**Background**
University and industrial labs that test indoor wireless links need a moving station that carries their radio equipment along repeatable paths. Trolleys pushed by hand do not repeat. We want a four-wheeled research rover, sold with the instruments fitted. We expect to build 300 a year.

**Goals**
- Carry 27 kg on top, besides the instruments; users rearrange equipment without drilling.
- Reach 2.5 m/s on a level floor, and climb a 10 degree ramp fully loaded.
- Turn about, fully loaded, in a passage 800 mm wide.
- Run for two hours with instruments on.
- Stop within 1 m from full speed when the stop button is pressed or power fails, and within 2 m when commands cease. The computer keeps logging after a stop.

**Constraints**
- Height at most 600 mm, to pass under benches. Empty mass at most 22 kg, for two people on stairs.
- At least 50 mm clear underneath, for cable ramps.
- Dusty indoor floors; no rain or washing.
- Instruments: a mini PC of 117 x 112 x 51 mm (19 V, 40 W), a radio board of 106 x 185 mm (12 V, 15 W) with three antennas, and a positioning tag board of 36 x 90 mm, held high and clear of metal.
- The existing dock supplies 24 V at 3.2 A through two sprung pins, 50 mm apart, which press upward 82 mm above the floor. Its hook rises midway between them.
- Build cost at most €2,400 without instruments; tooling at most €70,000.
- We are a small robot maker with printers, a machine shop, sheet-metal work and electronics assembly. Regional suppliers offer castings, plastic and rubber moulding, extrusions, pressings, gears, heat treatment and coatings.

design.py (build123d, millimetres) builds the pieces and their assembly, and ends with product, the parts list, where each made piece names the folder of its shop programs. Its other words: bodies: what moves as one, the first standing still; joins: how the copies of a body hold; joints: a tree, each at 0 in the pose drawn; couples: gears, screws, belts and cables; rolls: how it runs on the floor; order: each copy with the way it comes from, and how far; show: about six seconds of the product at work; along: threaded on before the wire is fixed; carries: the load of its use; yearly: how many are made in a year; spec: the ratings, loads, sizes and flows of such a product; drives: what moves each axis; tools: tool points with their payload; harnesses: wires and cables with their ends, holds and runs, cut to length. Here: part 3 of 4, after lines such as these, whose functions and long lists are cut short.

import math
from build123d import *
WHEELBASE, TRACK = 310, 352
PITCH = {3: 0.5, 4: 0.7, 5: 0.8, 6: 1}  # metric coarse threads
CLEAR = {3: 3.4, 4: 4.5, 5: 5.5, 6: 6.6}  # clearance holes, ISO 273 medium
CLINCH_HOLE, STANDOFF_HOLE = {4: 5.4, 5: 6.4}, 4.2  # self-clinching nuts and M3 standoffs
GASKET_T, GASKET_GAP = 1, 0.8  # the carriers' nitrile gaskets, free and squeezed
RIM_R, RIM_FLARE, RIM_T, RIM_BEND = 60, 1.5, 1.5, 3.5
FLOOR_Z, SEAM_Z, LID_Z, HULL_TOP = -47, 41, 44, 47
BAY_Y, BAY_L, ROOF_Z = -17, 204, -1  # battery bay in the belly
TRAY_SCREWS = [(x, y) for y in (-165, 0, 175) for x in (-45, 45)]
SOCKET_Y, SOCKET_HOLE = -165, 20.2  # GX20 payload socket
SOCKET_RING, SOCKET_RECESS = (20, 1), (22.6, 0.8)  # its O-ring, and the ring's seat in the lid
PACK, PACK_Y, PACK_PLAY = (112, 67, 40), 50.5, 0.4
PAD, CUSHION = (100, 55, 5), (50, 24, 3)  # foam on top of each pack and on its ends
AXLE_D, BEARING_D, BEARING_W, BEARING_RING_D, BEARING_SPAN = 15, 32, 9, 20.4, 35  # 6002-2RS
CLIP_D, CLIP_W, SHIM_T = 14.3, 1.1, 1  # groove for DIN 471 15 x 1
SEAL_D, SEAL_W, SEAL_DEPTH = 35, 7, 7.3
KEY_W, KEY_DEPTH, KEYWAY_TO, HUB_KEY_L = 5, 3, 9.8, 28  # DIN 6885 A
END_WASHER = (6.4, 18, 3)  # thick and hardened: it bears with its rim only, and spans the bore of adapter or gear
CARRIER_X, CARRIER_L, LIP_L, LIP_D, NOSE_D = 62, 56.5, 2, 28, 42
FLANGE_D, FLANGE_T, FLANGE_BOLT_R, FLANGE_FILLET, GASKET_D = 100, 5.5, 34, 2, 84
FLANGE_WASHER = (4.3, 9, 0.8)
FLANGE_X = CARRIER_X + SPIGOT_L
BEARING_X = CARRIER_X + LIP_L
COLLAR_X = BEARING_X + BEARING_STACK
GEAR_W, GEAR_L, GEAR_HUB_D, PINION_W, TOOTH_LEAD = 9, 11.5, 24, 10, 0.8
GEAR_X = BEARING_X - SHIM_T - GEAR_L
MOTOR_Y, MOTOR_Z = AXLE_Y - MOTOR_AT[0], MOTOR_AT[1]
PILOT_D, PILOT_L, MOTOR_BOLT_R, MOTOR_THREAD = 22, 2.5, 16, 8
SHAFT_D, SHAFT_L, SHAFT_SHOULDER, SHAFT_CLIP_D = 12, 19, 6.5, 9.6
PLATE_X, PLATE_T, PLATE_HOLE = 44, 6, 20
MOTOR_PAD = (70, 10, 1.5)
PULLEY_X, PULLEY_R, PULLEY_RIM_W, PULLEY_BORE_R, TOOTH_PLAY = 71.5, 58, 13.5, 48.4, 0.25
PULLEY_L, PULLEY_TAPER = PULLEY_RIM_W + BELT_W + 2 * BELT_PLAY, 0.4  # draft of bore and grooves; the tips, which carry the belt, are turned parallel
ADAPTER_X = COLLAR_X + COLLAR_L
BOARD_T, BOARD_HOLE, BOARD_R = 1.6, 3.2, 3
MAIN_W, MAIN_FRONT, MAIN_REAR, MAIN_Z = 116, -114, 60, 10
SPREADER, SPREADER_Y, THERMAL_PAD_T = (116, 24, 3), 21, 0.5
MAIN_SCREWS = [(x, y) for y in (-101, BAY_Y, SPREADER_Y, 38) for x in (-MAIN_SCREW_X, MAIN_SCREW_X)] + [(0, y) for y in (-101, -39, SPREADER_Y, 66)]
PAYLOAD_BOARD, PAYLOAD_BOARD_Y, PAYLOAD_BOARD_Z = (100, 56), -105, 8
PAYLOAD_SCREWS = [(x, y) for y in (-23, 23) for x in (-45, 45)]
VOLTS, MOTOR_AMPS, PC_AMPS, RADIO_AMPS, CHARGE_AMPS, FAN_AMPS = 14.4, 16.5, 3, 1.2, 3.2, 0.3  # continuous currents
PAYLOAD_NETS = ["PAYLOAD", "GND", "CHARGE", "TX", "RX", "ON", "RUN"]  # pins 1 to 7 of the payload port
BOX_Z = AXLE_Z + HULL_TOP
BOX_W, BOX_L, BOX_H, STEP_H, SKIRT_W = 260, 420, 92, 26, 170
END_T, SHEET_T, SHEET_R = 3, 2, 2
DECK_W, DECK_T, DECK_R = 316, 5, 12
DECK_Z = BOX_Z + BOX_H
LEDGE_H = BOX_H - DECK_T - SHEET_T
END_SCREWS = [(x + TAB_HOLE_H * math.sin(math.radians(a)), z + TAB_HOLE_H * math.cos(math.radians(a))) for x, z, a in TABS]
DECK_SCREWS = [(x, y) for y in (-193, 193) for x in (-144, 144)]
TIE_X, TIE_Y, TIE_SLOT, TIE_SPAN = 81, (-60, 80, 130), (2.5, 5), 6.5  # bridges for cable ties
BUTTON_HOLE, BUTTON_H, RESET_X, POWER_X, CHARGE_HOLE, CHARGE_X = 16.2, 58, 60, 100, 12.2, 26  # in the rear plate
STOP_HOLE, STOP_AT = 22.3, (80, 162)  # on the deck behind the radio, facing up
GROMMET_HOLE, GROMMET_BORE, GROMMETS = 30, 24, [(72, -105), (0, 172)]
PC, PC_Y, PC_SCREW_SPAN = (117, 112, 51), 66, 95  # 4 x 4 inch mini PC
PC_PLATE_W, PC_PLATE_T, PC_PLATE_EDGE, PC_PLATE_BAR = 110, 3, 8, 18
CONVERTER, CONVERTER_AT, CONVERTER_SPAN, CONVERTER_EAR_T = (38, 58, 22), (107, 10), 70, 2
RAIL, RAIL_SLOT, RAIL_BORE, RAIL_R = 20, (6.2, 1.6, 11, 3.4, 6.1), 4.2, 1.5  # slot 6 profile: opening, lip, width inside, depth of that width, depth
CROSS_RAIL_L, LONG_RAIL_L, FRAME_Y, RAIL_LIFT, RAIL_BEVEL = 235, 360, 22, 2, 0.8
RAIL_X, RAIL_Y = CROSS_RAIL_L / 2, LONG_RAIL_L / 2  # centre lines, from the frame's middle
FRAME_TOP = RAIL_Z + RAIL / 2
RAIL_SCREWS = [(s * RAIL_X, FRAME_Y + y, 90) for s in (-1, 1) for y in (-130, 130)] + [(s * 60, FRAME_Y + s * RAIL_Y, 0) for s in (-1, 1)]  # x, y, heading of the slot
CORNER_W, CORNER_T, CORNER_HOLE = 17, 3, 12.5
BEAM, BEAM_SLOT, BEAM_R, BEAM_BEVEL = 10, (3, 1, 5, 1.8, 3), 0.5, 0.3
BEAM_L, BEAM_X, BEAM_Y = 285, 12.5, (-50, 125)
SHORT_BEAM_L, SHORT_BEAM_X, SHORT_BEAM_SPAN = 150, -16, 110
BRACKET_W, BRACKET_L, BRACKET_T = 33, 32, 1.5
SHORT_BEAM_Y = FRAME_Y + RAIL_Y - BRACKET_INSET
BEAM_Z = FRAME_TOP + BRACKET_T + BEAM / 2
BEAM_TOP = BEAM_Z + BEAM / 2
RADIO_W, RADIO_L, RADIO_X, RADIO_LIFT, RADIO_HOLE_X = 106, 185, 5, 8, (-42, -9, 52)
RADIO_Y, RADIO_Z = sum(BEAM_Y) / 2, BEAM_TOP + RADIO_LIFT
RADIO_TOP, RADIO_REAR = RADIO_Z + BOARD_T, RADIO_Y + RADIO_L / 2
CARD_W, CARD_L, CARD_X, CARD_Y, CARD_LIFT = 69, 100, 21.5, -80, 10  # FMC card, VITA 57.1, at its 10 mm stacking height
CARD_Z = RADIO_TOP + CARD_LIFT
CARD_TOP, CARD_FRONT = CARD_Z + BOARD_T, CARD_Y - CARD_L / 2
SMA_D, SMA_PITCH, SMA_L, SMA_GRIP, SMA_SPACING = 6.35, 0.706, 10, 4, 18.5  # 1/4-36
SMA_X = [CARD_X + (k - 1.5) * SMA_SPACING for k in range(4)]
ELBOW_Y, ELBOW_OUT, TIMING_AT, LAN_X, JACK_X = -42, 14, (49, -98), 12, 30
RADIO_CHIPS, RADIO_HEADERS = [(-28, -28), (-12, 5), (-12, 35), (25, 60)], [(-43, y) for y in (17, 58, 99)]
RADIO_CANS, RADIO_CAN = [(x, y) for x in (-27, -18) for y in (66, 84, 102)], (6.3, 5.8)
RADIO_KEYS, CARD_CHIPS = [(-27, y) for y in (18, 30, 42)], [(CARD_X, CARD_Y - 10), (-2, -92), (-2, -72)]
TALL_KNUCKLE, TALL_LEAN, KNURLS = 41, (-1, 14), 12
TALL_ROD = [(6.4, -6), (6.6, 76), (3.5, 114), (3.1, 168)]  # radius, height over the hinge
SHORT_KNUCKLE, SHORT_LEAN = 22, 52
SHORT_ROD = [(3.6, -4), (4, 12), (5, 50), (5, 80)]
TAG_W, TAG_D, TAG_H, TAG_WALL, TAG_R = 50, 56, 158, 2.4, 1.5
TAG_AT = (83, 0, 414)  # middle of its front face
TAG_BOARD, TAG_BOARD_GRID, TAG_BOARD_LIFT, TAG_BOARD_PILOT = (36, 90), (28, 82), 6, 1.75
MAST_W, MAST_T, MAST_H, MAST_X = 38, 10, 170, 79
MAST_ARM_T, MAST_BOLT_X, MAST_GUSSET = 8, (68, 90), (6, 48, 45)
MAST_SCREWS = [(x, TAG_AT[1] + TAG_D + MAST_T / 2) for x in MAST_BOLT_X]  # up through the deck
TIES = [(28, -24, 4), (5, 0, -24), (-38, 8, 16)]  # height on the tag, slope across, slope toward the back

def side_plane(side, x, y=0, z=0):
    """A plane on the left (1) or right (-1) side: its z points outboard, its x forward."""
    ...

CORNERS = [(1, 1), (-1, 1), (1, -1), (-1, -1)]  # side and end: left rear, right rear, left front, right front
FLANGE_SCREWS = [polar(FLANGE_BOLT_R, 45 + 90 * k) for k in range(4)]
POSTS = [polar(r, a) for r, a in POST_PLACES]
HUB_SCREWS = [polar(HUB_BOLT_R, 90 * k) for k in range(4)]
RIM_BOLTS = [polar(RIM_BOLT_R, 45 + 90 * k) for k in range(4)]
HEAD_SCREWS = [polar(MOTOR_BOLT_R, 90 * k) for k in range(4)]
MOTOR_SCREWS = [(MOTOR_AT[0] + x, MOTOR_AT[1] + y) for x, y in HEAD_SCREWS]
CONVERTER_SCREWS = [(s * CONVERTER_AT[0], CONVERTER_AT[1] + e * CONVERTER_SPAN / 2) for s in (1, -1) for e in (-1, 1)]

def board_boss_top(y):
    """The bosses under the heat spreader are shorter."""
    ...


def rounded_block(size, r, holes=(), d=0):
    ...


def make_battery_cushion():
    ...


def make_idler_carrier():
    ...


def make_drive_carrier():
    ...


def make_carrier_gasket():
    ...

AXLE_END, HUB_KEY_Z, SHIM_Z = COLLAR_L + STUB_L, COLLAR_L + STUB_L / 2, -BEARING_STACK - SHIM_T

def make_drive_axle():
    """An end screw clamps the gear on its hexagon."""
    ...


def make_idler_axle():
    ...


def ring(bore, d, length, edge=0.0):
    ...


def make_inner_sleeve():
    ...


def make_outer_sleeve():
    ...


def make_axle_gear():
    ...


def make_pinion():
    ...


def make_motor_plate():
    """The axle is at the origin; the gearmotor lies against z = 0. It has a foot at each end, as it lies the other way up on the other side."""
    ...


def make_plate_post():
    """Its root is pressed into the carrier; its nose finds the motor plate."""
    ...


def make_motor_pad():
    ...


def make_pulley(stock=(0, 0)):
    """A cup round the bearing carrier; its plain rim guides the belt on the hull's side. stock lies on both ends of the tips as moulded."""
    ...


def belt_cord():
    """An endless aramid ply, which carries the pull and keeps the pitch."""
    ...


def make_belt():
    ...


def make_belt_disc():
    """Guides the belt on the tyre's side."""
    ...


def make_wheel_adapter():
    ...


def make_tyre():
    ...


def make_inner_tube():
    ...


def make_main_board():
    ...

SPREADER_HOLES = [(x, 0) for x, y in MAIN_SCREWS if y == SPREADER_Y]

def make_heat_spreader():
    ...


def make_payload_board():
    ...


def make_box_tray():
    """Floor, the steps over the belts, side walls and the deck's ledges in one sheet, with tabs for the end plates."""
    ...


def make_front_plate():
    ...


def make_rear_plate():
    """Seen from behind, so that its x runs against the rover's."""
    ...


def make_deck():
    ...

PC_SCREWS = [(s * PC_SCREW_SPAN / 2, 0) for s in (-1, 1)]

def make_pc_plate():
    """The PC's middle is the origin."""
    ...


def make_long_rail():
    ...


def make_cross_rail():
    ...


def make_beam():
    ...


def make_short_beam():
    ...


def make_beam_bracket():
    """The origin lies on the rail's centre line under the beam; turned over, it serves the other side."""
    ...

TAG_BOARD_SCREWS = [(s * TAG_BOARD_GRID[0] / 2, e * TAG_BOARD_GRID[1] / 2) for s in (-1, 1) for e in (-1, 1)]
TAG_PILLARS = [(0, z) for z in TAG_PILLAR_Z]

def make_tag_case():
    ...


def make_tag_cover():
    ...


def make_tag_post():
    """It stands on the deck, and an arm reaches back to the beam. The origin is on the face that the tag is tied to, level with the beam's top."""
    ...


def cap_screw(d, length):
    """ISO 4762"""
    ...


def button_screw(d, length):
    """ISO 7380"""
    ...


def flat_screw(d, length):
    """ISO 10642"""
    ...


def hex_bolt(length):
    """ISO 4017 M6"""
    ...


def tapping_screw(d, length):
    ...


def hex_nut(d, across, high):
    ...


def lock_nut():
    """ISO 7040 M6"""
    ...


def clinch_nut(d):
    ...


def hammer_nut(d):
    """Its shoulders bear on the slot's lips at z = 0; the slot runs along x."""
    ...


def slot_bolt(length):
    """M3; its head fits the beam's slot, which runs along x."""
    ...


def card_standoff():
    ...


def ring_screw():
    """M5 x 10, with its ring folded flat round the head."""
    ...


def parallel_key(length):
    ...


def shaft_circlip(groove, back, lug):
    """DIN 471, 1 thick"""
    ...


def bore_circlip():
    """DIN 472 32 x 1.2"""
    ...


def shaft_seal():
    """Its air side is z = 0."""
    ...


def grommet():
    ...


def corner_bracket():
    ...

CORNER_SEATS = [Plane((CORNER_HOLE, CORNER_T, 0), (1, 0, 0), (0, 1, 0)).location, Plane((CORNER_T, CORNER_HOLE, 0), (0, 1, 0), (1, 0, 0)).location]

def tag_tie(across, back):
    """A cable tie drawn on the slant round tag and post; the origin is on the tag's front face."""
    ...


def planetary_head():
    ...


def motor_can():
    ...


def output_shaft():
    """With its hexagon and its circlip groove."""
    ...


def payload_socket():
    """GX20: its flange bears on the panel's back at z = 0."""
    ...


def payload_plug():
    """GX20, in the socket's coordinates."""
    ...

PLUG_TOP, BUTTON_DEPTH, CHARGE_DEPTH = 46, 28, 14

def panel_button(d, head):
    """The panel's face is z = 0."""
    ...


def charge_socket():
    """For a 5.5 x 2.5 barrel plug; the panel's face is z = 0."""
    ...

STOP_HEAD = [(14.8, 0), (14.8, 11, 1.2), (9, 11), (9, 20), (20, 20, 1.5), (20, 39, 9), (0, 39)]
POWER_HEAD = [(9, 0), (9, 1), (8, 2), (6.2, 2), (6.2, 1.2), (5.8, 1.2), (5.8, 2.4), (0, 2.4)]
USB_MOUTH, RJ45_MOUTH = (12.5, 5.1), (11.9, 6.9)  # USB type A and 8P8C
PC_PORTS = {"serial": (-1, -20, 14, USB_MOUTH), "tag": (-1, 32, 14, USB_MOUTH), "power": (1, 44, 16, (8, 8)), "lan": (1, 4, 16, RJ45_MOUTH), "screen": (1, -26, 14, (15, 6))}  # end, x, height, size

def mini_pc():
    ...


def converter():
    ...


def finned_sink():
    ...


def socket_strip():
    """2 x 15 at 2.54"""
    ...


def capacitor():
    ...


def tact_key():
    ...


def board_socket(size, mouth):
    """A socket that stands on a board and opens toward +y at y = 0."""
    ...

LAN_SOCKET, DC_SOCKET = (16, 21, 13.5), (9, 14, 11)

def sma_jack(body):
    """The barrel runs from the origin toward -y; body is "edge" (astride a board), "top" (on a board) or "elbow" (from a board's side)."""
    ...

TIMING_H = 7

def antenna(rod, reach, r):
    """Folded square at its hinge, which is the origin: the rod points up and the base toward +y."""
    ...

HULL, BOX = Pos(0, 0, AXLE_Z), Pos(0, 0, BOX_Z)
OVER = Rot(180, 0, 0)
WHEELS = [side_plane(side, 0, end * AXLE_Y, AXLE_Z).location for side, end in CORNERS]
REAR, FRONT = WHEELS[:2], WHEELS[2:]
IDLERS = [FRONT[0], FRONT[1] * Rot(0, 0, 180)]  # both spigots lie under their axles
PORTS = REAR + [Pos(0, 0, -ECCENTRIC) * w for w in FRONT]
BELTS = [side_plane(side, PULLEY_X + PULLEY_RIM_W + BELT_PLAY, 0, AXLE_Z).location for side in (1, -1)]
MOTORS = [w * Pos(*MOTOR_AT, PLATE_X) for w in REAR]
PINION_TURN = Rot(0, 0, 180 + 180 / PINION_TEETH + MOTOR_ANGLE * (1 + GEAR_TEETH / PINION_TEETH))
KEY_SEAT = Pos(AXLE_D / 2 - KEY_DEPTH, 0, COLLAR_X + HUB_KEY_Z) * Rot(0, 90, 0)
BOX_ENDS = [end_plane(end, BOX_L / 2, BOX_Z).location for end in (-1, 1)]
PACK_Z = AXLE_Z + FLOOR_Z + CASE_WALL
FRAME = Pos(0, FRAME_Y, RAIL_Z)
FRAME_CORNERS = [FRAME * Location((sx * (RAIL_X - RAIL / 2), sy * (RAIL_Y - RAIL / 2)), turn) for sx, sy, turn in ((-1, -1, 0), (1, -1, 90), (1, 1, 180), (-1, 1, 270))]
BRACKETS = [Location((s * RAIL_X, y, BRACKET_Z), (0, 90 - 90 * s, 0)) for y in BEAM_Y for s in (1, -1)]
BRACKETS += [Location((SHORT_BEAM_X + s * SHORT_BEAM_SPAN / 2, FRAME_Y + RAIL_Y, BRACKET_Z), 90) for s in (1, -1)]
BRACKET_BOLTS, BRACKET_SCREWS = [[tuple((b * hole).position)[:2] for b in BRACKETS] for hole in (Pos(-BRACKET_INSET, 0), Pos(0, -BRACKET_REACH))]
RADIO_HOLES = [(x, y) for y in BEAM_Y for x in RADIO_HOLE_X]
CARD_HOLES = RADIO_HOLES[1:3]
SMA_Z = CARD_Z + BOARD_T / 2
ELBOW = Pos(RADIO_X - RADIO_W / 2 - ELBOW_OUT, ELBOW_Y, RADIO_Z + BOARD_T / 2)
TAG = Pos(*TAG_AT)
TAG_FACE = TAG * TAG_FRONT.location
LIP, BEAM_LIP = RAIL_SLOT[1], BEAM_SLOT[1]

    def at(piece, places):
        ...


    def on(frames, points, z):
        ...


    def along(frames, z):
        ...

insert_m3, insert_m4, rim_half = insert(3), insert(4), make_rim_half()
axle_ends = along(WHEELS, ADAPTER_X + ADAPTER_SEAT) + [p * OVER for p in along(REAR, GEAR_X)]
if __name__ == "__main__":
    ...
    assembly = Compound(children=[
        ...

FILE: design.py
        *at(make_battery_cushion(), [side_plane(s, PACK[0] / 2, BAY_Y + e * PACK_Y, PACK_Z + PACK[2] - CUSHION[1] / 2 - 2).location for e in (-1, 1) for s in (1, -1)]),  # Battery cushion
        *at(make_drive_carrier(), along(REAR, CARRIER_X)),  # Drive carrier
        *at(make_idler_carrier(), along(IDLERS, CARRIER_X)),  # Idler carrier
        *at(make_carrier_gasket(), along(PORTS, FLANGE_X - GASKET_T)),  # Carrier gasket
        *at(ring(*FLANGE_WASHER), on(PORTS[2:], FLANGE_SCREWS, FLANGE_X + FLANGE_T)),  # Carrier washer
        *at(cap_screw(4, 12), on(REAR, FLANGE_SCREWS, FLANGE_X + FLANGE_T) + on(PORTS[2:], FLANGE_SCREWS, FLANGE_X + FLANGE_T + FLANGE_WASHER[2])),  # Carrier screw
        *at(ring(AXLE_D, BEARING_RING_D, BEARING_W), along(WHEELS, BEARING_X) + along(WHEELS, BEARING_X + BEARING_SPAN)),  # Bearing inner ring
        *at(ring(BEARING_RING_D + 0.1, BEARING_D, BEARING_W, 0.3), along(WHEELS, BEARING_X) + along(WHEELS, BEARING_X + BEARING_SPAN)),  # Bearing outer ring
        *at(make_inner_sleeve(), along(WHEELS, BEARING_X + BEARING_W)),  # Inner sleeve
        *at(make_outer_sleeve(), along(WHEELS, BEARING_X + BEARING_W)),  # Outer sleeve
        *at(bore_circlip(), along(WHEELS, COLLAR_X)),  # Bore circlip
        *at(shaft_seal(), [p * OVER for p in along(WHEELS, CARRIER_X + CARRIER_L - SEAL_DEPTH + SEAL_W)]),  # Shaft seal
        *at(make_drive_axle(), along(REAR, COLLAR_X)),  # Drive axle
        *at(make_idler_axle(), along(FRONT, COLLAR_X)),  # Idler axle
        *at(ring(AXLE_D + 0.1, 21, SHIM_T), along(WHEELS, BEARING_X - SHIM_T)),  # Shim ring
        *at(shaft_circlip(CLIP_D, 2.2, 3.6), along(FRONT, COLLAR_X + SHIM_Z - 1)),  # Axle circlip
        *at(parallel_key(HUB_KEY_L), [w * KEY_SEAT for w in WHEELS]),  # Hub key
        *at(make_axle_gear(), along(REAR, GEAR_X)),  # Axle gear
        *at(make_motor_plate(), along(REAR, PLATE_X)),  # Motor plate
        *at(make_plate_post(), [p * OVER for p in on(REAR, POSTS, FLANGE_X)]),  # Plate post
        *at(cap_screw(4, 35), on(REAR, POSTS, FLANGE_X + FLANGE_T)),  # Post screw
        *at(planetary_head(), MOTORS),  # Planetary head
        *at(motor_can(), MOTORS),  # Motor
        *at(output_shaft(), [m * PINION_TURN for m in MOTORS]),  # Output shaft
        *at(flat_screw(3, 12), on(REAR, MOTOR_SCREWS, PLATE_X + PLATE_T)),  # Motor screw
        *at(make_pinion(), [m * PINION_TURN for m in along(MOTORS, SHAFT_SHOULDER)]),  # Pinion
        *at(shaft_circlip(SHAFT_CLIP_D, 1.8, 3.3), along(MOTORS, SHAFT_SHOULDER + PINION_W)),  # Pinion circlip
        HULL * Pos(0, MOTOR_Y, -MOTOR_PAD[2] / 2) * make_motor_pad(),  # Motor pad-1
        *at(make_pulley(), along(WHEELS, PULLEY_X)),  # Pulley
        *at(make_belt(), BELTS),  # Belt
        *at(belt_cord(), BELTS),  # Belt cord
        *at(make_belt_disc(), along(WHEELS, PULLEY_X + PULLEY_L)),  # Belt disc
        *at(make_wheel_adapter(), along(WHEELS, ADAPTER_X)),  # Wheel adapter
        *at(button_screw(5, 16), [p * OVER for p in on(WHEELS, HUB_SCREWS, ADAPTER_X)]),  # Pulley screw
        *at(ring(*END_WASHER), axle_ends),  # Axle washer
        *at(cap_screw(6, 16), along(axle_ends, END_WASHER[2])),  # Axle screw
        *at(rim_half, along(WHEELS, TRACK / 2)),  # Rim half
        *at(rim_half, [p * OVER for p in along(WHEELS, TRACK / 2)]),  # Inner rim half
        *at(make_tyre(), along(WHEELS, TRACK / 2)),  # Tyre
        *at(make_inner_tube(), along(WHEELS, TRACK / 2)),  # Inner tube
        *at(hex_bolt(12), on(WHEELS, RIM_BOLTS, TRACK / 2 + RIM_T)),  # Rim bolt
        *at(lock_nut(), [p * OVER for p in on(WHEELS, RIM_BOLTS, TRACK / 2 - RIM_T)]),  # Rim nut
        *at(hex_bolt(12), on(WHEELS, HUB_SCREWS, TRACK / 2 + RIM_T)),  # Wheel screw
        HULL * Pos(0, SPREADER_Y, board_boss_top(SPREADER_Y)) * make_heat_spreader(),  # Heat spreader-1
        HULL * Pos(0, SPREADER_Y, MAIN_Z - THERMAL_PAD_T) * rounded_block((*SPREADER[:2], THERMAL_PAD_T), BOARD_R, SPREADER_HOLES, CLEAR[3]),  # Thermal pad-1
        HULL * Pos(0, 0, MAIN_Z) * make_main_board(),  # Main board-1
        *at(button_screw(3, 10), on([HULL], [p for p in MAIN_SCREWS if p[1] == SPREADER_Y], MAIN_Z + BOARD_T)),  # Spreader screw
        *at(button_screw(3, 6), on([HULL], [p for p in MAIN_SCREWS if p[1] != SPREADER_Y], MAIN_Z + BOARD_T) + on([BOX * Pos(0, PAYLOAD_BOARD_Y)], PAYLOAD_SCREWS, PAYLOAD_BOARD_Z + BOARD_T)),  # Board screw
        HULL * Pos(0, SOCKET_Y, LID_Z) * payload_socket(),  # Payload socket-1
        HULL * Pos(0, SOCKET_Y, LID_Z + SOCKET_RECESS[1] / 2) * Torus(sum(SOCKET_RING) / 2, SOCKET_RING[1] / 2),  # Socket O-ring-1
        HULL * Pos(0, SOCKET_Y, HULL_TOP) * hex_nut(20, 23, 2),  # Socket nut-1
        HULL * Pos(0, SOCKET_Y, LID_Z) * payload_plug(),  # Payload plug-1
        BOX * make_box_tray(),  # Box tray-1
        *at(clinch_nut(4), [p * OVER for p in on(BOX_ENDS, END_SCREWS, -SHEET_T) + on([BOX], CONVERTER_SCREWS, STEP_H)]),  # Clinch nut M4
        *at(clinch_nut(5), [p * OVER for p in on([BOX], DECK_SCREWS, LEDGE_H)]),  # Clinch nut M5
        *at(ring(3, STANDOFF_HOLE, PAYLOAD_BOARD_Z), on([BOX * Pos(0, PAYLOAD_BOARD_Y)], PAYLOAD_SCREWS, 0)),  # Clinch standoff
        *at(button_screw(4, 8), on([BOX], TRAY_SCREWS[:2], SHEET_T)),  # Tray screw
        *at(button_screw(4, 10), on([BOX], TRAY_SCREWS[2:], SHEET_T + PC_PLATE_T)),  # PC plate screw
        BOX * Pos(0, PC_Y, SHEET_T) * make_pc_plate(),  # PC plate-1
        BOX * Pos(0, PC_Y, SHEET_T + PC_PLATE_T) * mini_pc(),  # Mini PC-1
        *at(flat_screw(3, 8), [p * OVER for p in on([BOX * Pos(0, PC_Y)], PC_SCREWS, SHEET_T)]),  # PC screw
        BOX * Pos(0, PAYLOAD_BOARD_Y, PAYLOAD_BOARD_Z) * make_payload_board(),  # Payload board-1
        BOX * Pos(*CONVERTER_AT, STEP_H + SHEET_T) * converter(),  # PC converter-1
        BOX * Pos(-CONVERTER_AT[0], CONVERTER_AT[1], STEP_H + SHEET_T) * converter(),  # Radio converter-1
        *at(button_screw(4, 6), on([BOX], CONVERTER_SCREWS, STEP_H + SHEET_T + CONVERTER_EAR_T)),  # Converter screw
        BOX_ENDS[0] * make_front_plate(),  # Front plate-1
        BOX_ENDS[1] * make_rear_plate(),  # Rear plate-1
        *at(cap_screw(4, 8), on(BOX_ENDS, END_SCREWS, END_T)),  # End plate screw

        BOX_ENDS[1] * Pos(-RESET_X, BUTTON_H, END_T) * panel_button(16, POWER_HEAD),  # Reset button-1
        BOX_ENDS[1] * Pos(-POWER_X, BUTTON_H, END_T) * panel_button(16, POWER_HEAD),  # Power switch-1
        *at(hex_nut(16, 19, 3), [p * OVER for p in on(BOX_ENDS[1:], [(-RESET_X, BUTTON_H), (-POWER_X, BUTTON_H)], 0)]),  # Switch nut
        BOX_ENDS[1] * Pos(-CHARGE_X, BUTTON_H, END_T) * charge_socket(),  # Charge socket-1
        BOX_ENDS[1] * Pos(-CHARGE_X, BUTTON_H) * OVER * hex_nut(12, 14, 4),  # Charge socket nut-1
        Pos(*STOP_AT, DECK_Z) * panel_button(22, STOP_HEAD),  # Stop button-1
        Pos(*STOP_AT, DECK_Z - DECK_T) * OVER * hex_nut(22, 26, 6),  # Stop button nut-1
        Pos(0, 0, DECK_Z - DECK_T) * make_deck(),  # Deck-1
        *at(grommet(), on([BOX], GROMMETS, BOX_H - DECK_T)),  # Grommet
        *at(ring_screw(), on([BOX], DECK_SCREWS[:2], BOX_H)),  # Ring screw
        *at(flat_screw(5, 10), on([BOX], DECK_SCREWS[2:], BOX_H)),  # Deck screw
        *at(make_long_rail(), [FRAME * Location((s * RAIL_X, -s * RAIL / 2), 90) for s in (-1, 1)]),  # Long rail
        *at(make_cross_rail(), [FRAME * Pos(e * RAIL / 2, e * RAIL_Y) for e in (-1, 1)]),  # Cross rail
        *at(ring(4.3, 12, RAIL_LIFT), [Pos(x, y, DECK_Z) for x, y, _ in RAIL_SCREWS]),  # Rail spacer
        *at(button_screw(4, 12), [Pos(x, y, DECK_Z - DECK_T) * OVER for x, y, _ in RAIL_SCREWS]),  # Rail screw
        *at(corner_bracket(), FRAME_CORNERS),  # Corner bracket
        *at(button_screw(4, 8), [c * seat for c in FRAME_CORNERS for seat in CORNER_SEATS]),  # Corner screw
        *at(hammer_nut(4), [c * seat * Pos(0, 0, -CORNER_T - LIP) for c in FRAME_CORNERS for seat in CORNER_SEATS]),  # Hammer nut M4
        *at(hammer_nut(4), [Location((x, y, DECK_Z + RAIL_LIFT + LIP), turn) * OVER for x, y, turn in RAIL_SCREWS]),  # Hammer nut M4
        *at(hammer_nut(4), [Location((x, y, FRAME_TOP - LIP), 90 * (y < SHORT_BEAM_Y)) for x, y in BRACKET_SCREWS]),  # Hammer nut M4
        *at(make_beam_bracket(), along(BRACKETS, -BRACKET_T / 2)),  # Beam bracket
        *at(button_screw(4, 6), [Pos(x, y, FRAME_TOP + BRACKET_T) for x, y in BRACKET_SCREWS]),  # Bracket screw
        *at(make_beam(), [Pos(BEAM_X, y, BEAM_Z) for y in BEAM_Y]),  # Beam
        *at(slot_bolt(6), [Pos(x, y, BEAM_TOP - BEAM + BEAM_LIP) for x, y in BRACKET_BOLTS]),  # Bracket bolt
        *at(hex_nut(3, 5.5, 2.4), [Pos(x, y, FRAME_TOP) * OVER for x, y in BRACKET_BOLTS] + [Pos(x, BEAM_Y[1], BEAM_TOP + MAST_ARM_T) for x in MAST_BOLT_X]),  # Beam nut
        Pos(SHORT_BEAM_X, SHORT_BEAM_Y, BEAM_Z) * make_short_beam(),  # Short beam-1
        *at(hex_nut(3, 5, RADIO_LIFT), [Pos(x, y, BEAM_TOP) for x, y in RADIO_HOLES]),  # Radio standoff
        *at(slot_bolt(5), [Pos(x, y, BEAM_TOP - BEAM_LIP) * OVER for x, y in RADIO_HOLES]),  # Standoff bolt
        Pos(RADIO_X, RADIO_Y, RADIO_Z) * rounded_block((RADIO_W, RADIO_L, BOARD_T), 2, [(x - RADIO_X, y - RADIO_Y) for x, y in RADIO_HOLES], BOARD_HOLE),  # Radio baseboard-1
        Pos(26, 10, RADIO_TOP) * finned_sink(),  # Baseboard sink-1
        *at(rounded_block((14, 14, 2), 0.5), [Pos(x, y, RADIO_TOP) for x, y in RADIO_CHIPS]),  # Baseboard chip
        *at(socket_strip(), [Pos(x, y, RADIO_TOP) for x, y in RADIO_HEADERS]),  # Baseboard header
        *at(capacitor(), [Pos(x, y, RADIO_TOP) for x, y in RADIO_CANS]),  # Baseboard capacitor
        *at(tact_key(), [Pos(x, y, RADIO_TOP) for x, y in RADIO_KEYS]),  # Baseboard key
        Pos(-40, -13, RADIO_TOP) * rounded_block((6, 14, 5), 2),  # Baseboard lamp-1
        Pos(CARD_X, -38, RADIO_TOP) * rounded_block((56, 12, CARD_LIFT), 0.5),  # Baseboard FMC socket-1
        Pos(LAN_X, RADIO_REAR, RADIO_TOP) * board_socket(LAN_SOCKET, RJ45_MOUTH),  # Baseboard LAN socket-1
        Pos(JACK_X, RADIO_REAR, RADIO_TOP) * board_socket(DC_SOCKET, (6, 6)),  # Baseboard DC socket-1
        ELBOW * sma_jack("elbow"),  # Baseboard SMA elbow-1
        *at(card_standoff(), [Pos(x, y, RADIO_TOP) for x, y in CARD_HOLES]),  # Card standoff
        Pos(CARD_X, CARD_Y, CARD_Z) * rounded_block((CARD_W, CARD_L, BOARD_T), 1, [(x - CARD_X, y - CARD_Y) for x, y in CARD_HOLES], BOARD_HOLE),  # Radio card-1
        *at(rounded_block((12, 12, 1.6), 0.5), [Pos(x, y, CARD_TOP) for x, y in CARD_CHIPS]),  # Card chip
        *at(rounded_block((4, 4, 3), 0.5), [Pos(x, CARD_FRONT + 14, CARD_TOP) for x in SMA_X]),  # Card balun
        *at(sma_jack("edge"), [Pos(x, CARD_FRONT, SMA_Z) for x in SMA_X]),  # Card SMA jack
        Location((*TIMING_AT, CARD_TOP + TIMING_H), 180) * sma_jack("top"),  # Card timing jack-1
        *at(button_screw(3, 5), [Pos(x, y, RADIO_TOP) for x, y in RADIO_HOLES if (x, y) not in CARD_HOLES] + [Pos(x, y, CARD_TOP) for x, y in CARD_HOLES]),  # Radio screw
        *at(antenna(TALL_ROD, TALL_KNUCKLE, 6.5), [Location((x, CARD_FRONT - SMA_L + SMA_GRIP - TALL_KNUCKLE, SMA_Z), (0, a, 0)) for x, a in zip(SMA_X[2:], TALL_LEAN)]),  # Tall antenna
        ELBOW * Location((0, SMA_GRIP - SMA_L - SHORT_KNUCKLE, 0), (0, SHORT_LEAN, 0)) * antenna(SHORT_ROD, SHORT_KNUCKLE, 4.4),  # Short antenna-1
        Pos(MAST_X, TAG_AT[1] + TAG_D, BEAM_TOP) * make_tag_post(),  # Tag post-1
        *at(slot_bolt(12), [Pos(x, BEAM_Y[1], BEAM_TOP - BEAM_LIP) * OVER for x in MAST_BOLT_X]),  # Tag post bolt
        *at(tapping_screw(2.9, 13), [Pos(x, y, DECK_Z - DECK_T) * OVER for x, y in MAST_SCREWS]),  # Tag post screw
        TAG * make_tag_case(),  # Tag case-1
        TAG * make_tag_cover(),  # Tag cover-1
        TAG_FACE * Pos(0, 0, TAG_WALL + TAG_BOARD_LIFT) * rounded_block((*TAG_BOARD, BOARD_T), 2, TAG_BOARD_SCREWS, 2.4),  # Tag board-1
        *at(tapping_screw(2.2, 6.5), on([TAG_FACE], TAG_BOARD_SCREWS, TAG_WALL + TAG_BOARD_LIFT + BOARD_T)),  # Tag board screw
        *at(tapping_screw(2.9, 9.5), on([TAG_FACE], TAG_PILLARS, TAG_D)),  # Tag case screw
        TAG * Pos(0, 0, TIES[0][0]) * tag_tie(*TIES[0][1:]),  # Upper tie-1
        TAG * Pos(0, 0, TIES[1][0]) * tag_tie(*TIES[1][1:]),  # Middle tie-1
        TAG * Pos(0, 0, TIES[2][0]) * tag_tie(*TIES[2][1:]),  # Lower tie-1
    ])


# ---- Product


def named(piece, first, last=None):
    return [f"{piece}-{k}" for k in range(first, (last or first) + 1)]


def share(piece, k, count, skip=0):
    """The k-th set of count copies."""
    return named(piece, skip + (k - 1) * count + 1, skip + k * count)


def made(name, material, finish, **more):
    return {name: {"folder": name.lower().replace(" ", "_"), "material": material, "finish": finish, **more}}


def bought(name, material, finish, grams, **more):
    return {"bought": name, "material": material, "finish": finish, "grams": grams, **more}


def standard(name, finish="stainless steel"):
    return {"bought": name, "finish": finish}


def thread(d, start, end, male=False, pitch=None):
    start, end = (p if isinstance(p, tuple) else (0, 0, p) for p in (start, end))
    return {"male": male, "d": d, "pitch": pitch or PITCH[d], "from": start, "to": end}


def put(copies, way=None, travel=20):
    return {"put": [copies] if isinstance(copies, str) else copies, **({"from": way, "travel": travel} if way else {})}


ABOVE, BELOW, AHEAD, BEHIND = (0, 0, 1), (0, 0, -1), (0, -1, 0), (0, 1, 0)
WHEEL_NAMES, MOTOR_NAMES = ["left rear wheel", "right rear wheel", "left front wheel", "right front wheel"], ["left motor", "right motor"]


def ways(k):
    """Outboard and inboard at corner k."""
    side = CORNERS[k - 1][0]
    return (side, 0, 0), (-side, 0, 0)


def wheel_body(k):
    drive = [f"Drive axle-{k}", f"Axle gear-{k}", f"Axle washer-{k + 4}", f"Axle screw-{k + 4}"] if k < 3 else [f"Idler axle-{k - 2}", f"Axle circlip-{k - 2}"]
    once = ["Tyre", "Inner tube", "Rim half", "Inner rim half", "Shim ring", "Hub key", "Inner sleeve", "Pulley", "Belt disc", "Wheel adapter", "Axle washer", "Axle screw"]
    fourfold = ["Pulley screw", "Rim bolt", "Rim nut", "Wheel screw"]
    return [f"{p}-{k}" for p in once] + drive + [f"Bearing inner ring-{n}" for n in (k, k + 4)] + [c for p in fourfold for c in share(p, k, 4)]


def motor_steps(k):
    out, _ = ways(k)
    return [{"group": f"gearmotor {k}", "steps": [put([f"Planetary head-{k}", f"Motor-{k}", f"Output shaft-{k}"]), put(f"Motor plate-{k}", out, 25), put(share("Motor screw", k, 4), out),
                                                  put(f"Pinion-{k}", out), put(f"Pinion circlip-{k}", out, 6)]},
            put(f"@gearmotor {k}", ABOVE, 120)]


def carrier_steps(k):
    # before a drive carrier goes in, the teeth of its gear and pinion are brushed with tacky NLGI 2 EP gear grease
    out, back = ways(k)
    kind, n = ("Drive", k) if k < 3 else ("Idler", k - 2)
    tail = [put(f"Axle gear-{k}", back), put(f"Axle washer-{k + 4}", back), put(f"Axle screw-{k + 4}", back)] if k < 3 else [put(f"Axle circlip-{n}", back, 6)]
    posts, washers = [put(share("Plate post", k, 3), back, 30)] * (k < 3), [put(share("Carrier washer", n, 4), out, 40)] * (k > 2)
    steps = [put(f"{kind} carrier-{n}"), *posts, put([f"Bearing inner ring-{k}", f"Bearing outer ring-{k}"], out, 60), put([f"Inner sleeve-{k}", f"Outer sleeve-{k}"], out, 60),
             put([f"Bearing inner ring-{k + 4}", f"Bearing outer ring-{k + 4}"], out, 25), put(f"Bore circlip-{k}", out), put(f"{kind} axle-{n}", out, 80), put(f"Shaft seal-{k}", out, 55),
             put(f"Shim ring-{k}", back), *tail, put(f"Hub key-{k}", AHEAD, 8), put(f"Carrier gasket-{k}", back, 30)]
    return [{"group": f"bearing unit {k}", "steps": steps}, put(f"@bearing unit {k}", out, 40), *washers,
            put(share("Carrier screw", k, 4) + share("Post screw", k, 3) * (k < 3), out, 40)]


def belt_steps(side):
    # belt and cord come out of the mould as one; the front carrier is turned back while the belt goes on, and then forward to tension it
    out, back = ways(side)
    both = lambda piece, count=1: share(piece, side, count) + share(piece, side + 2, count)
    return [{"group": f"belt set {side}", "steps": [put(f"Belt cord-{side}"), put(f"Belt-{side}", out, 45), put(both("Pulley"), back, 50), put(both("Belt disc"), out), put(both("Wheel adapter"), out), put(both("Pulley screw", 4), back, 70)]},
            put(f"@belt set {side}", out, 100), put(both("Axle washer"), out, 30), put(both("Axle screw"), out, 40)]


def wheel_steps(k):
    # the outer rim half is tipped over the angled valve on its way in
    out, back = ways(k)
    return [{"group": f"wheel {k}", "steps": [put([f"Tyre-{k}", f"Inner tube-{k}"]), put(f"Rim half-{k}", out, 45), put(f"Inner rim half-{k}", back, 45),
                                              put(share("Rim bolt", k, 4), out, 55), put(share("Rim nut", k, 4), back, 45)]},
            put(f"@wheel {k}", out, 60), put(share("Wheel screw", k, 4), out, 55)]


GEARMOTOR = "planetary gear motor 42 mm, 46:1, size 755 motor, 14.4 V, 160 W, 4.4 N m at 340 rpm and 16.5 A, 12 N m peak, hexagon shaft, with encoder and thermistor"
HULL_FAN = "axial fan 60 x 60 x 25, for 10 to 27 V; on 14.4 V 3.6 W, 6800 rpm, 55 m3/h"
TYRE = "pneumatic tyre 4.10/3.50-4 with inner tube, block tread, 254 x 78, run at 1 bar"
BASEBOARD = "Zynq FPGA baseboard with FMC socket, 12 V 15 W"
CARD = "AD9361 radio front-end card, FMC"
BLACK_NYLON, BLACK_ALLOY, BLACK_SHEET = ("PA6-GF30", "black plastic"), ("aluminium 6063-T6", "black anodised"), ("aluminium 5052-H32", "black paint")
ALLOY, ANODISED = ("aluminium 6061-T6", "aluminium"), ("aluminium 6061-T6", "black anodised")

# Machine screws and slot bolts come with a nylon locking patch; it is left off here
PIECES = {
    **made("Hull tub", *BLACK_NYLON), **made("Hull lid", *BLACK_NYLON), **made("Battery case", *BLACK_NYLON), **made("Pulley", *BLACK_NYLON),
    **made("Lid gasket", "foam", "grey foam"), **made("Battery gasket", "foam", "grey foam"), **made("Carrier gasket", "rubber NBR", "black rubber"),
    **made("Motor pad", "silicone", "grey silicone"), **made("Battery pad", "foam", "grey foam"), **made("Battery cushion", "foam", "grey foam"), **made("Belt", "rubber CR", "black rubber"),
    **made("End cap", "ABS", "#2380c0 plastic"), **made("Dock contact", "brass C260", "nickel"),
    **made("Drive carrier", *ANODISED), **made("Idler carrier", *ANODISED), **made("Wheel adapter", *ANODISED), **made("Inner sleeve", *ALLOY), **made("Outer sleeve", *ALLOY),
    **made("Drive axle", "alloy steel 42CrMo4", "blackened steel"), **made("Idler axle", "alloy steel 42CrMo4", "blackened steel"),
    **made("Axle gear", "case-hardening steel 16MnCr5", "steel"), **made("Pinion", "case-hardening steel 16MnCr5", "steel"),
    **made("Motor plate", "mild steel S235", "zinc steel"), **made("Plate post", "aluminium 7075-T6", "aluminium"),
    **made("Belt disc", "aluminium 5052-H32", "black anodised"), **made("Rim half", "steel DC01", "zinc steel"), **made("Inner rim half", "steel DC01", "blackened steel", folder="rim_half"),  # black passivated zinc
    **made("Main board", "FR4", "green plastic"), **made("Payload board", "FR4", "green plastic"),
    **made("Heat spreader", "aluminium 5052-H32", "aluminium"), **made("PC plate", "aluminium 5052-H32", "aluminium"),
    **made("Box tray", *BLACK_SHEET), **made("Front plate", *BLACK_SHEET), **made("Rear plate", *BLACK_SHEET), **made("Deck", "acetal (POM)", "black plastic"),
    **made("Long rail", *BLACK_ALLOY), **made("Cross rail", *BLACK_ALLOY), **made("Beam", *BLACK_ALLOY), **made("Short beam", *BLACK_ALLOY),
    **made("Beam bracket", "stainless steel 304", "stainless steel"),
    **made("Tag case", "PETG", "#e0b018 plastic"), **made("Tag cover", "PETG", "black plastic"), **made("Tag post", "PETG", "black plastic"),
    "Tyre": bought(TYRE, "rubber", "black rubber", 800),
    "Inner tube": bought(TYRE, "butyl rubber", "black rubber", 170, flexible=True),
    "Belt cord": bought("endless aramid cord ply 38 x 0.6, 960 round, dipped for bonding to rubber", "rubberised aramid", "black rubber", 24),
    "Planetary head": bought(GEARMOTOR, "steel", "steel", 270, threads=[thread(3, (x, y, 0), (x, y, -MOTOR_THREAD)) for x, y in HEAD_SCREWS]),
    "Motor": bought(GEARMOTOR, "zinc steel", "grey zinc steel", 290),
    "Output shaft": bought(GEARMOTOR, "steel C45", "steel", 20),
    "Bearing inner ring": standard("BEARING 6002", "steel"),
    "Bearing outer ring": standard("BEARING 6002", "steel"),
    "Shaft seal": bought("rotary shaft seal 20 x 35 x 7, type A, nbr", "rubber", "black rubber", 9),
    "Bore circlip": bought("bore circlip DIN 472 32 x 1.2, groove 33.7 x 1.3", "spring steel", "blackened spring steel", 2.2, flexible=True),
    "Axle circlip": bought("shaft circlip DIN 471 15 x 1, groove 14.3 x 1.1", "spring steel", "blackened spring steel", 0.7, flexible=True),
    "Pinion circlip": bought("shaft circlip DIN 471 10 x 1, groove 9.6 x 1.1", "spring steel", "blackened spring steel", 0.4, flexible=True),
    "Post screw": bought("sealing socket head screw M4 x 35, O-ring in the head's underside", "stainless steel", "stainless steel", 4, threads=[thread(4, -15, -35, True)]),
    "Shim ring": bought("shim ring 15 x 21 x 1, steel, DIN 988", "steel", "steel", 1.3),
    "Hub key": bought("parallel key DIN6885 A 5 x 5 x 28, steel C45", "steel C45", "bright steel", 5.3),
    "Battery pack": bought("lithium-ion battery pack 4S3P 18650, 14.4 V 10.2 Ah 147 Wh, 20 A and 35 A for seconds, with protection board and thermistor", "cells in shrink sleeve", "blue plastic", 640),
    "Thermal pad": bought("insulating thermal pad 116 x 24 x 0.5, die-cut", "silicone", "grey silicone", 3),
    "Fan frame": bought(HULL_FAN, "PBT-GF30", "black plastic", 40),
    "Fan rotor": bought(HULL_FAN, "PBT-GF30", "dark grey plastic", 28),
    "Fan guard": bought("wire finger guard 60 x 60", "steel", "nickel", 9),
    "Fan filter": bought("dust filter 60 x 60, stainless mesh in an aluminium frame", "aluminium", "black anodised", 6),
    "Socket O-ring": standard("ORING 20x1", "black rubber"),
    "Payload socket": bought("GX20 panel socket with rear flange, potted, 9 female contacts, 5 A each", "zinc alloy", "nickel", 19, threads=[thread(20, 0, 13, True, 1)]),
    "Socket nut": bought("panel nut M20 x 1", "brass", "nickel", 2.4, threads=[thread(20, 0, 2, pitch=1)]),
    "Payload plug": bought("GX20 cable plug, 9 male contacts, 5 A each", "zinc alloy", "nickel", 41, threads=[thread(20, 5.5, 13, pitch=1)]),
    "Stop button": bought("emergency stop button 22 mm, 40 mm head, twist release, 1 NC on spades, 24 V 3 A", "PA6", "red plastic", 40, threads=[thread(22, 0, -12, True, 1.5)]),
    "Stop button nut": bought("panel nut M22 x 1.5", "PA6", "grey plastic", 2, threads=[thread(22, 0, 6, pitch=1.5)]),
    "Reset button": bought("momentary panel push button 16 mm, 1 NO, 24 V 3 A", "stainless steel", "stainless steel", 16, threads=[thread(16, 0, -12, True, 1)]),
    "Charge socket": bought("DC barrel socket, panel 5.5 x 2.5, M12, 24 V 5 A", "PA6-GF30", "black plastic", 2.6, threads=[thread(12, 0, -CHARGE_DEPTH, True, 1)]),
    "Charge socket nut": bought("panel nut M12 x 1", "brass", "nickel", 2, threads=[thread(12, 0, 4, pitch=1)]),
    "Power switch": bought("latching panel push switch 16 mm, 1 NO, 24 V 3 A", "stainless steel", "stainless steel", 16, threads=[thread(16, 0, -12, True, 1)]),
    "Switch nut": bought("panel nut M16 x 1", "brass", "nickel", 2.5, threads=[thread(16, 0, 3, pitch=1)]),
    "Mini PC": bought("NUC mini PC with fan, 19 V 40 W", "aluminium and plastic", "dark grey paint", 650, threads=[thread(3, (x, y, 0), (x, y, 6)) for x, y in PC_SCREWS]),
    "PC converter": bought("potted DC-DC converter, 10 to 18 V in, 19 V 4 A out", "aluminium", "aluminium", 105),
    "Radio converter": bought("potted DC-DC converter, 9 to 36 V in, 12 V 3 A out", "aluminium", "aluminium", 105),
    "Grommet": bought("rubber grommet for a 30 mm hole, 30 x 24, 5 mm panel", "rubber", "black rubber", 4),
    "Ring screw": bought("folding ring screw M5 x 10", "stainless steel", "stainless steel", 9, threads=[thread(5, 0, -10, True)]),
    "Corner bracket": bought("corner bracket 20 x 20 for profile, slot 6", "die-cast aluminium", "black paint", 6),
    "Hammer nut M4": bought("hammer nut for profile 20, slot 6, M4, steel", "mild steel", "zinc steel", 1.2, threads=[thread(4, 1.3, -3.1)]),
    **{name: bought(f"square-head slot bolt M3 x {length} for 10 x 10 beam", "stainless steel", "stainless steel", 0.7, threads=[thread(3, 0, -length, True)])
       for name, length in (("Standoff bolt", 5), ("Bracket bolt", 6), ("Tag post bolt", 12))},
    "Rail spacer": bought("nylon spacer washer 4.3 x 12 x 2", "PA6", "black plastic", 0.2),
    "Cap washer": bought("nylon washer 3.2 x 8 x 1", "PA6", "black plastic", 0.1),
    "Axle washer": bought("extra-thick washer M6, 6.4 x 18 x 3, hardened to 45 HRC, zinc flake", "steel", "zinc steel", 5.2),
    "Radio standoff": bought("hexagon standoff M3 x 8, tapped through", "brass", "nickel", 1, threads=[thread(3, 0, RADIO_LIFT)]),
    "Card standoff": bought("hexagon standoff M3 x 10, male and female", "brass", "nickel", 1.8, threads=[thread(3, 0, -5, True), thread(3, CARD_LIFT, CARD_LIFT - 6)]),
    "Radio baseboard": bought(BASEBOARD, "FR4", "#2e7d46 plastic", 120),
    "Baseboard sink": bought(BASEBOARD, "aluminium", "black anodised", 20),
    "Baseboard chip": bought(BASEBOARD, "epoxy", "black plastic", 1),
    "Baseboard header": bought(BASEBOARD, "PBT", "black plastic", 2),
    "Baseboard capacitor": bought(BASEBOARD, "aluminium", "aluminium", 0.3),
    "Baseboard key": bought(BASEBOARD, "steel and PBT", "nickel", 0.3),
    "Baseboard lamp": bought(BASEBOARD, "epoxy", "red plastic", 0.5),
    "Baseboard FMC socket": bought(BASEBOARD, "LCP", "black plastic", 6),
    "Baseboard LAN socket": bought(BASEBOARD, "steel and PBT", "nickel", 6),
    "Baseboard DC socket": bought(BASEBOARD, "PBT", "black plastic", 1.5),
    "Baseboard SMA elbow": bought(BASEBOARD, "brass", "nickel", 7, threads=[thread(SMA_D, (0, -4, 0), (0, -SMA_L, 0), True, SMA_PITCH)]),
    "Radio card": bought(CARD, "FR4", "#28466e plastic", 32),
    "Card chip": bought(CARD, "epoxy", "black plastic", 0.5),
    "Card balun": bought(CARD, "ceramic", "white plastic", 0.15),
    "Card SMA jack": bought(CARD, "brass", "gold", 4, threads=[thread(SMA_D, (0, -4, 0), (0, -SMA_L, 0), True, SMA_PITCH)]),  # the second channel's two stay free
    "Card timing jack": bought(CARD, "brass", "gold", 5),
    "Tall antenna": bought("hinged rod antenna 2.4 and 5 GHz, 6 dBi, SMA", "ABS", "black plastic", 24, threads=[thread(SMA_D, (0, TALL_KNUCKLE, 0), (0, TALL_KNUCKLE - SMA_GRIP, 0), pitch=SMA_PITCH)]),
    "Short antenna": bought("hinged rod antenna 2.4 GHz, 2 dBi, SMA", "ABS", "black plastic", 9, threads=[thread(SMA_D, (0, SHORT_KNUCKLE, 0), (0, SHORT_KNUCKLE - SMA_GRIP, 0), pitch=SMA_PITCH)]),
    "Tag board": bought("UWB tag module with USB and timing leads, 5 V 1 W", "FR4", "#2e7d46 plastic", 16),
    **{f"{which} tie": bought("black nylon tie, 3.6 wide, 300 long", "PA6", "black plastic", 1.2, flexible=True) for which in ("Upper", "Middle", "Lower")},
    **{name: standard(size, "brass") for name, size in (("Insert M3", "INSERT M3x5"), ("Insert M4", "INSERT M4x6"), ("Contact nut", "ISO4032 M3"))},
    **{name: standard(size, "blackened steel") for name, size in (("Deck screw", "ISO10642 M5x10"), ("Rim nut", "ISO7040 M6"), ("Corner screw", "ISO7380 M4x8"))},
    **{name: standard(size, "zinc steel") for name, size in (("Rim bolt", "ISO4017 M6x12"), ("Wheel screw", "ISO4017 M6x12"), ("Axle screw", "ISO4762 M6x16"),
                                                             ("Clinch nut M4", "CLINCH M4"), ("Clinch nut M5", "CLINCH M5"), ("Clinch standoff", "STANDOFF M3x8"), ("Contact stud", "STUD M3x16"))},
    **{name: standard(size) for name, size in (
        ("Lid screw", "ISO7380 M3x8"), ("Cap screw", "ISO4762 M3x10"), ("Carrier washer", "ISO7089 M4"), ("Battery screw", "ISO7380 M4x10"),
        ("Carrier screw", "ISO4762 M4x12"), ("Motor screw", "ISO10642 M3x12"), ("Pulley screw", "ISO7380 M5x16"), ("Spreader screw", "ISO7380 M3x10"),
        ("Board screw", "ISO7380 M3x6"), ("Tray screw", "ISO7380 M4x8"), ("PC plate screw", "ISO7380 M4x10"), ("PC screw", "ISO10642 M3x8"), ("Converter screw", "ISO7380 M4x6"),
        ("End plate screw", "ISO4762 M4x8"), ("Rail screw", "ISO7380 M4x12"), ("Bracket screw", "ISO7380 M4x6"), ("Beam nut", "ISO4032 M3"),
        ("Radio screw", "ISO7380 M3x5"), ("Tag board screw", "TAPPING 2.2x6.5"), ("Tag case screw", "TAPPING 2.9x9.5"), ("Tag post screw", "TAPPING 2.9x13"), ("Fan screw", "TAPPING 4.8x13"))},
}

BASEBOARD_COPIES = ["Radio baseboard-1", *named("Baseboard chip", 1, 4), *named("Baseboard header", 1, 3), *named("Baseboard capacitor", 1, 6), *named("Baseboard key", 1, 3),
                    *[f"Baseboard {part}-1" for part in ("sink", "lamp", "FMC socket", "LAN socket", "DC socket", "SMA elbow")]]
CARD_PARTS = [*named("Card chip", 1, 3), *named("Card balun", 1, 4), "Card timing jack-1", *named("Card SMA jack", 1, 4)]
LEFT, RIGHT = ways(1)
# each rail, the way its nuts slide in, and those nuts
RAIL_NUTS = [("Long rail-1", BEHIND, (2, 7, 9, 10, 16, 18)), ("Cross rail-1", RIGHT, (1, 4, 13)), ("Long rail-2", AHEAD, (3, 6, 11, 12, 15, 17)), ("Cross rail-2", LEFT, (5, 8, 14, 19, 20))]

ORDER = [
    put("Hull tub-1"),
    *[put(share("Insert M4", k, 4), ways(k)[0]) for k in (1, 2, 3, 4)], put(named("Insert M4", 17, 20), BELOW),
    put(named("Insert M3", 1, 4), AHEAD), put(named("Insert M3", 5, 8), BEHIND), put(named("Insert M3", 9, 30), ABOVE),
    *motor_steps(1), put("Motor pad-1", ABOVE, 60), *motor_steps(2),
    *[step for k in (1, 2, 3, 4) for step in carrier_steps(k)],
    {"group": "fan", "steps": [put(["Fan frame-1", "Fan rotor-1"]), put("Fan guard-1", ABOVE), put(named("Fan screw", 1, 4), ABOVE)]},
    put("@fan", ABOVE, 95), put("Fan filter-1", BELOW), put(named("Fan screw", 5, 8), BELOW),
    *[step for k in (1, 2) for step in ({"group": f"contact {k}", "steps": [put(f"Dock contact-{k}"), put(f"Contact stud-{k}", AHEAD)]}, put(f"@contact {k}", AHEAD))],
    put("End cap-1", AHEAD), put(named("Cap screw", 1, 4), AHEAD),
    put(named("Contact nut", 1, 2), BEHIND),
    put(named("Cap washer", 1, 2), BEHIND), put("End cap-2", BEHIND), put(named("Cap screw", 5, 8), BEHIND),
    put("Heat spreader-1", ABOVE, 50), put("Thermal pad-1", ABOVE, 50), put("Main board-1", ABOVE, 60), put(named("Spreader screw", 1, 3) + named("Board screw", 1, 9), ABOVE, 50),
    put(named("Contact nut", 3, 4), BEHIND),
    *[{"group": f"pack {k}", "steps": [put(f"Battery pack-{k}"), put(f"Battery pad-{k}", ABOVE), put(f"Battery cushion-{2 * k - 1}", LEFT), put(f"Battery cushion-{2 * k}", RIGHT)]} for k in (1, 2)],
    {"group": "battery", "steps": [put("Battery case-1"), put("@pack 1", ABOVE, 50), put("@pack 2", ABOVE, 50), put("Battery gasket-1", ABOVE)]},
    put("@battery", BELOW, 60), put(named("Battery screw", 1, 4), BELOW, 60),
    {"group": "lid", "steps": [put("Hull lid-1"), put(named("Insert M4", 21, 26), ABOVE), put(["Lid gasket-1", "Socket O-ring-1"], BELOW), put("Payload socket-1", BELOW), put("Socket nut-1", ABOVE)]},
    put("@lid", ABOVE, 45), put(named("Lid screw", 1, 10), ABOVE),
    *belt_steps(1), *belt_steps(2),
    {"group": "tray", "steps": [put("Box tray-1"), put(named("Clinch nut M4", 1, 6), BEHIND), put(named("Clinch nut M4", 7, 12), AHEAD),
                                put(named("Clinch nut M4", 13, 16) + named("Clinch nut M5", 1, 4) + named("Clinch standoff", 1, 4), BELOW)]},
    put("@tray", ABOVE, 40), put(named("Tray screw", 1, 2), ABOVE),
    {"group": "PC", "steps": [put("Mini PC-1"), put("PC plate-1", BELOW), put(named("PC screw", 1, 2), BELOW)]},
    put("@PC", ABOVE, 100), put(named("PC plate screw", 1, 4), ABOVE),
    put(["Payload board-1", "PC converter-1", "Radio converter-1"], ABOVE, 90), put(named("Board screw", 10, 13) + named("Converter screw", 1, 4), ABOVE), put("Payload plug-1", ABOVE),
    *[{"group": rail_name, "steps": [put(rail_name), put([f"Hammer nut M4-{n}" for n in nuts], way, LONG_RAIL_L)]} for rail_name, way, nuts in RAIL_NUTS],
    {"group": "radio mount", "steps": [put(named("Beam", 1, 2)), put(named("Bracket bolt", 1, 4) + named("Standoff bolt", 1, 6) + named("Tag post bolt", 1, 2), LEFT, BEAM_L),
                                       put(named("Beam bracket", 1, 4), BELOW), put(named("Beam nut", 1, 4), BELOW),
                                       put("Tag post-1", ABOVE), put(named("Beam nut", 7, 8), ABOVE), put(named("Radio standoff", 1, 6), ABOVE)]},
    {"group": "cable bar", "steps": [put("Short beam-1"), put(named("Bracket bolt", 5, 6), LEFT, SHORT_BEAM_L), put(named("Beam bracket", 5, 6), BELOW), put(named("Beam nut", 5, 6), BELOW)]},
    {"group": "deck", "steps": [put("Deck-1"), put(named("Grommet", 1, 2), ABOVE), put(named("Rail spacer", 1, 6), ABOVE), *[put(f"@{rail_name}", ABOVE, 30) for rail_name, _, _ in RAIL_NUTS],
                                put(named("Corner bracket", 1, 4), ABOVE, 30),
                                *[{"put": [f"Corner screw-{n}" for n in pair], "path": [[22 * w for w in way], (0, 0, 30)]} for pair, way in (((1, 4), BEHIND), ((5, 8), AHEAD), ((2, 7), LEFT), ((3, 6), RIGHT))],
                                put(named("Rail screw", 1, 6), BELOW), put("Stop button-1", ABOVE, 55), put("Stop button nut-1", BELOW, 30), put("@radio mount", ABOVE, 30), put(named("Tag post screw", 1, 2), BELOW),
                                put("@cable bar", ABOVE, 30), put(named("Bracket screw", 1, 6), ABOVE)]},
    put("@deck", ABOVE, 45), put(named("Ring screw", 1, 2) + named("Deck screw", 1, 2), ABOVE),
    put(BASEBOARD_COPIES, ABOVE, 30), put(named("Radio screw", 1, 4) + named("Card standoff", 1, 2), ABOVE),
    put(["Radio card-1", *CARD_PARTS], ABOVE), put(named("Radio screw", 5, 6), ABOVE),
    put([*named("Tall antenna", 1, 2), "Short antenna-1"], AHEAD, 10),
    {"group": "tag", "steps": [put("Tag cover-1"), put("Tag board-1", BEHIND, 50), put(named("Tag board screw", 1, 4), BEHIND), put("Tag case-1", BEHIND, 60), put(named("Tag case screw", 1, 2), BEHIND)]},
    put("@tag", AHEAD), {"put": ["Upper tie-1", "Middle tie-1", "Lower tie-1"], "in_place": "tied"},
    put("Front plate-1", AHEAD), put(named("End plate screw", 1, 6), AHEAD),
    {"group": "switch panel", "steps": [put("Rear plate-1"), put(["Reset button-1", "Power switch-1", "Charge socket-1"], BEHIND, 35), put(named("Switch nut", 1, 2) + ["Charge socket nut-1"], AHEAD, 35)]},
    put("@switch panel", BEHIND, 45), put(named("End plate screw", 7, 12), BEHIND),
    *[step for k in (1, 2, 3, 4) for step in wheel_steps(k)],
]

# ---- Wiring
# Rails
#   VBAT     14.4 V (12 to 16.8) from two packs of 147 Wh, each through an XT60, a 25 A fuse, a two-way meter and a MOSFET. Switched off, these are
#            diodes, so that no pack feeds the other; the controller switches on the fuller pack, or both once they are within 0.2 V
#   L_RAIL, R_RAIL  VBAT behind a 20 A fuse each; 16.5 A, for seconds 25 A, which a bridge turns into as much as 40 A in a slow motor
#   VIN      24 V 3.2 A from the dock contacts or the charge socket, each behind a diode, and damped by an electrolytic;
#            for each pack a blocking diode and a 2 A charger, which reads its thermistor
#   PAYLOAD  VBAT behind the main switch and a 7.5 A fuse, 5.4 A from empty packs; through two contacts of the GX20 port each way to the
#            payload board, whose serial bridge has a 5 V regulator of its own
#   FAN      VBAT behind the main switch and a 1 A fuse: 0.3 A for the hull's fan, and through a diode VIN, while the rover is off the dock
#   +5V      50 mA from VIN for controller, meters and encoders
#   +19V     4 A from the PC converter (5 A fuse); the PC's USB gives the tag its 5 V
#   +12V     3 A from the radio converter (3 A fuse)
# Loads and inputs
#   left and right motor      a bridge with dead time, a current trip and a changeover relay each, J3 and J4, motor leads;
#                             a relay that drops takes its motor off the bridge and brakes it on 0.22 ohm
#   encoders and thermistors  the controller's inputs, J5 and J6, encoder leads
#   stop and reset button     the first drops the payload board's self-holding relay and with it RUN, the second picks it up again; without RUN the
#                             bridges are off and both relays drop, while the PC runs on; box loom, payload cable, port lead
#   power switch              pulls ON, the main switch's gate, to ground; the same way
#   the controller drops the relays when the serial line is silent for 0.3 s, and closes them only with RUN present and both speeds set to zero;
#   it caps the speed at 2.5 m/s, 188 rpm at the wheels


def plug(board, ref, **more):
    return {"board": f"{board} board-1", "ref": ref, **more}


def end_on(copy, by, at, out, **more):
    return {"on": copy, "by": by, "at": at, "out": out, **more}


def pc_port(name, by, **more):
    end, x, z, _ = PC_PORTS[name]
    return end_on("Mini PC-1", by, (x, PC_Y + end * PC[1] / 2, BOX_Z + SHEET_T + PC_PLATE_T + z), (0, end, 0), row=LEFT, **more)


def converter_leads(copy, side, end):
    return end_on(copy, "lead", (side * (CONVERTER_AT[0] - 10), CONVERTER_AT[1] + end * CONVERTER[1] / 2, STEP_Z + CONVERTER[2] / 2), (0, end, 0), row=LEFT, pitch=2.5)


def step_tie(side, k):
    return {"tie": "Box tray-1", "at": (side * TIE_X, TIE_Y[k], STEP_Z + 3 + 0.6 * side), "along": BEHIND}


def bar_tape(x):
    return {"by": "tape", "on": "Short beam-1", "at": (x, SHORT_BEAM_Y - BEAM / 2 - 2.5, BEAM_Z - 4), "along": ABOVE}


def pair(plus, minus, a, b, size, amps):
    return [[plus, f"{a}.1", f"{b}.1", f"{size} silicone red", amps], [minus, f"{a}.2", f"{b}.2", f"{size} silicone black", amps]]


def payload_wires(a, b):
    # at the GX20 the supply wire is soldered across cups 1 and 8, the ground wire across 2 and 9; only the first of each is listed
    sizes = ["AWG18 silicone red", "AWG18 silicone black", "AWG20 silicone orange", *[f"AWG24 silicone {colour}" for colour in ("white", "green", "blue", "yellow")]]
    loads = [PC_AMPS + RADIO_AMPS] * 2 + [CHARGE_AMPS] + [0.15] * 4
    return [[net, f"{a}.{k}", f"{b}.{k}", size, amps] for k, (net, size, amps) in enumerate(zip(PAYLOAD_NETS, sizes, loads), 1)]

def pack_leads(k, name, s):
    """They are long enough for the case to stand on the floor under the rover."""
    def lead(x, z, pitch):
        return end_on(f"Battery pack-{k}", "lead", (x, BAY_Y + s * (PACK_Y - PACK[1] / 2), PACK_Z + z), (0, -s, 0), row=ABOVE, pitch=pitch)

    return [{"name": f"{name} pack leads", "after": "Board screw-1",
             "ends": {"pack": lead(-s * 46, 8, 5), "board": plug("Main", f"J{k}", keyed="label; the two inlets are alike")},
             "runs": [["pack", 135, (-s * 20, BAY_Y + 6, PACK_Z + 30), (s * 4, BAY_Y + 6, PACK_Z + 6), "board"]],
             "wires": [["GND", "pack.1", "board.1", "AWG12 silicone black", 19], [f"PACK{k}", "pack.2", "board.2", "AWG12 silicone red", 19]]},
            {"name": f"{name} pack thermistor", "after": "Board screw-1",
             "ends": {"pack": lead(-s * 46, 30, 1.5), "board": plug("Main", f"J{9 + k}", keyed="label; it lies beside its pack's inlet")},
             "runs": [{"via": ["pack", 130, (s * 30, BAY_Y + s * 10, PACK_Z + 26), "board"], "cover": "twisted"}],
             "wires": [[f"NTC{k}", "pack.1", "board.1", "AWG26 silicone white", 0.01], ["GND", "pack.2", "board.2", "AWG26 silicone black", 0.01]]}]
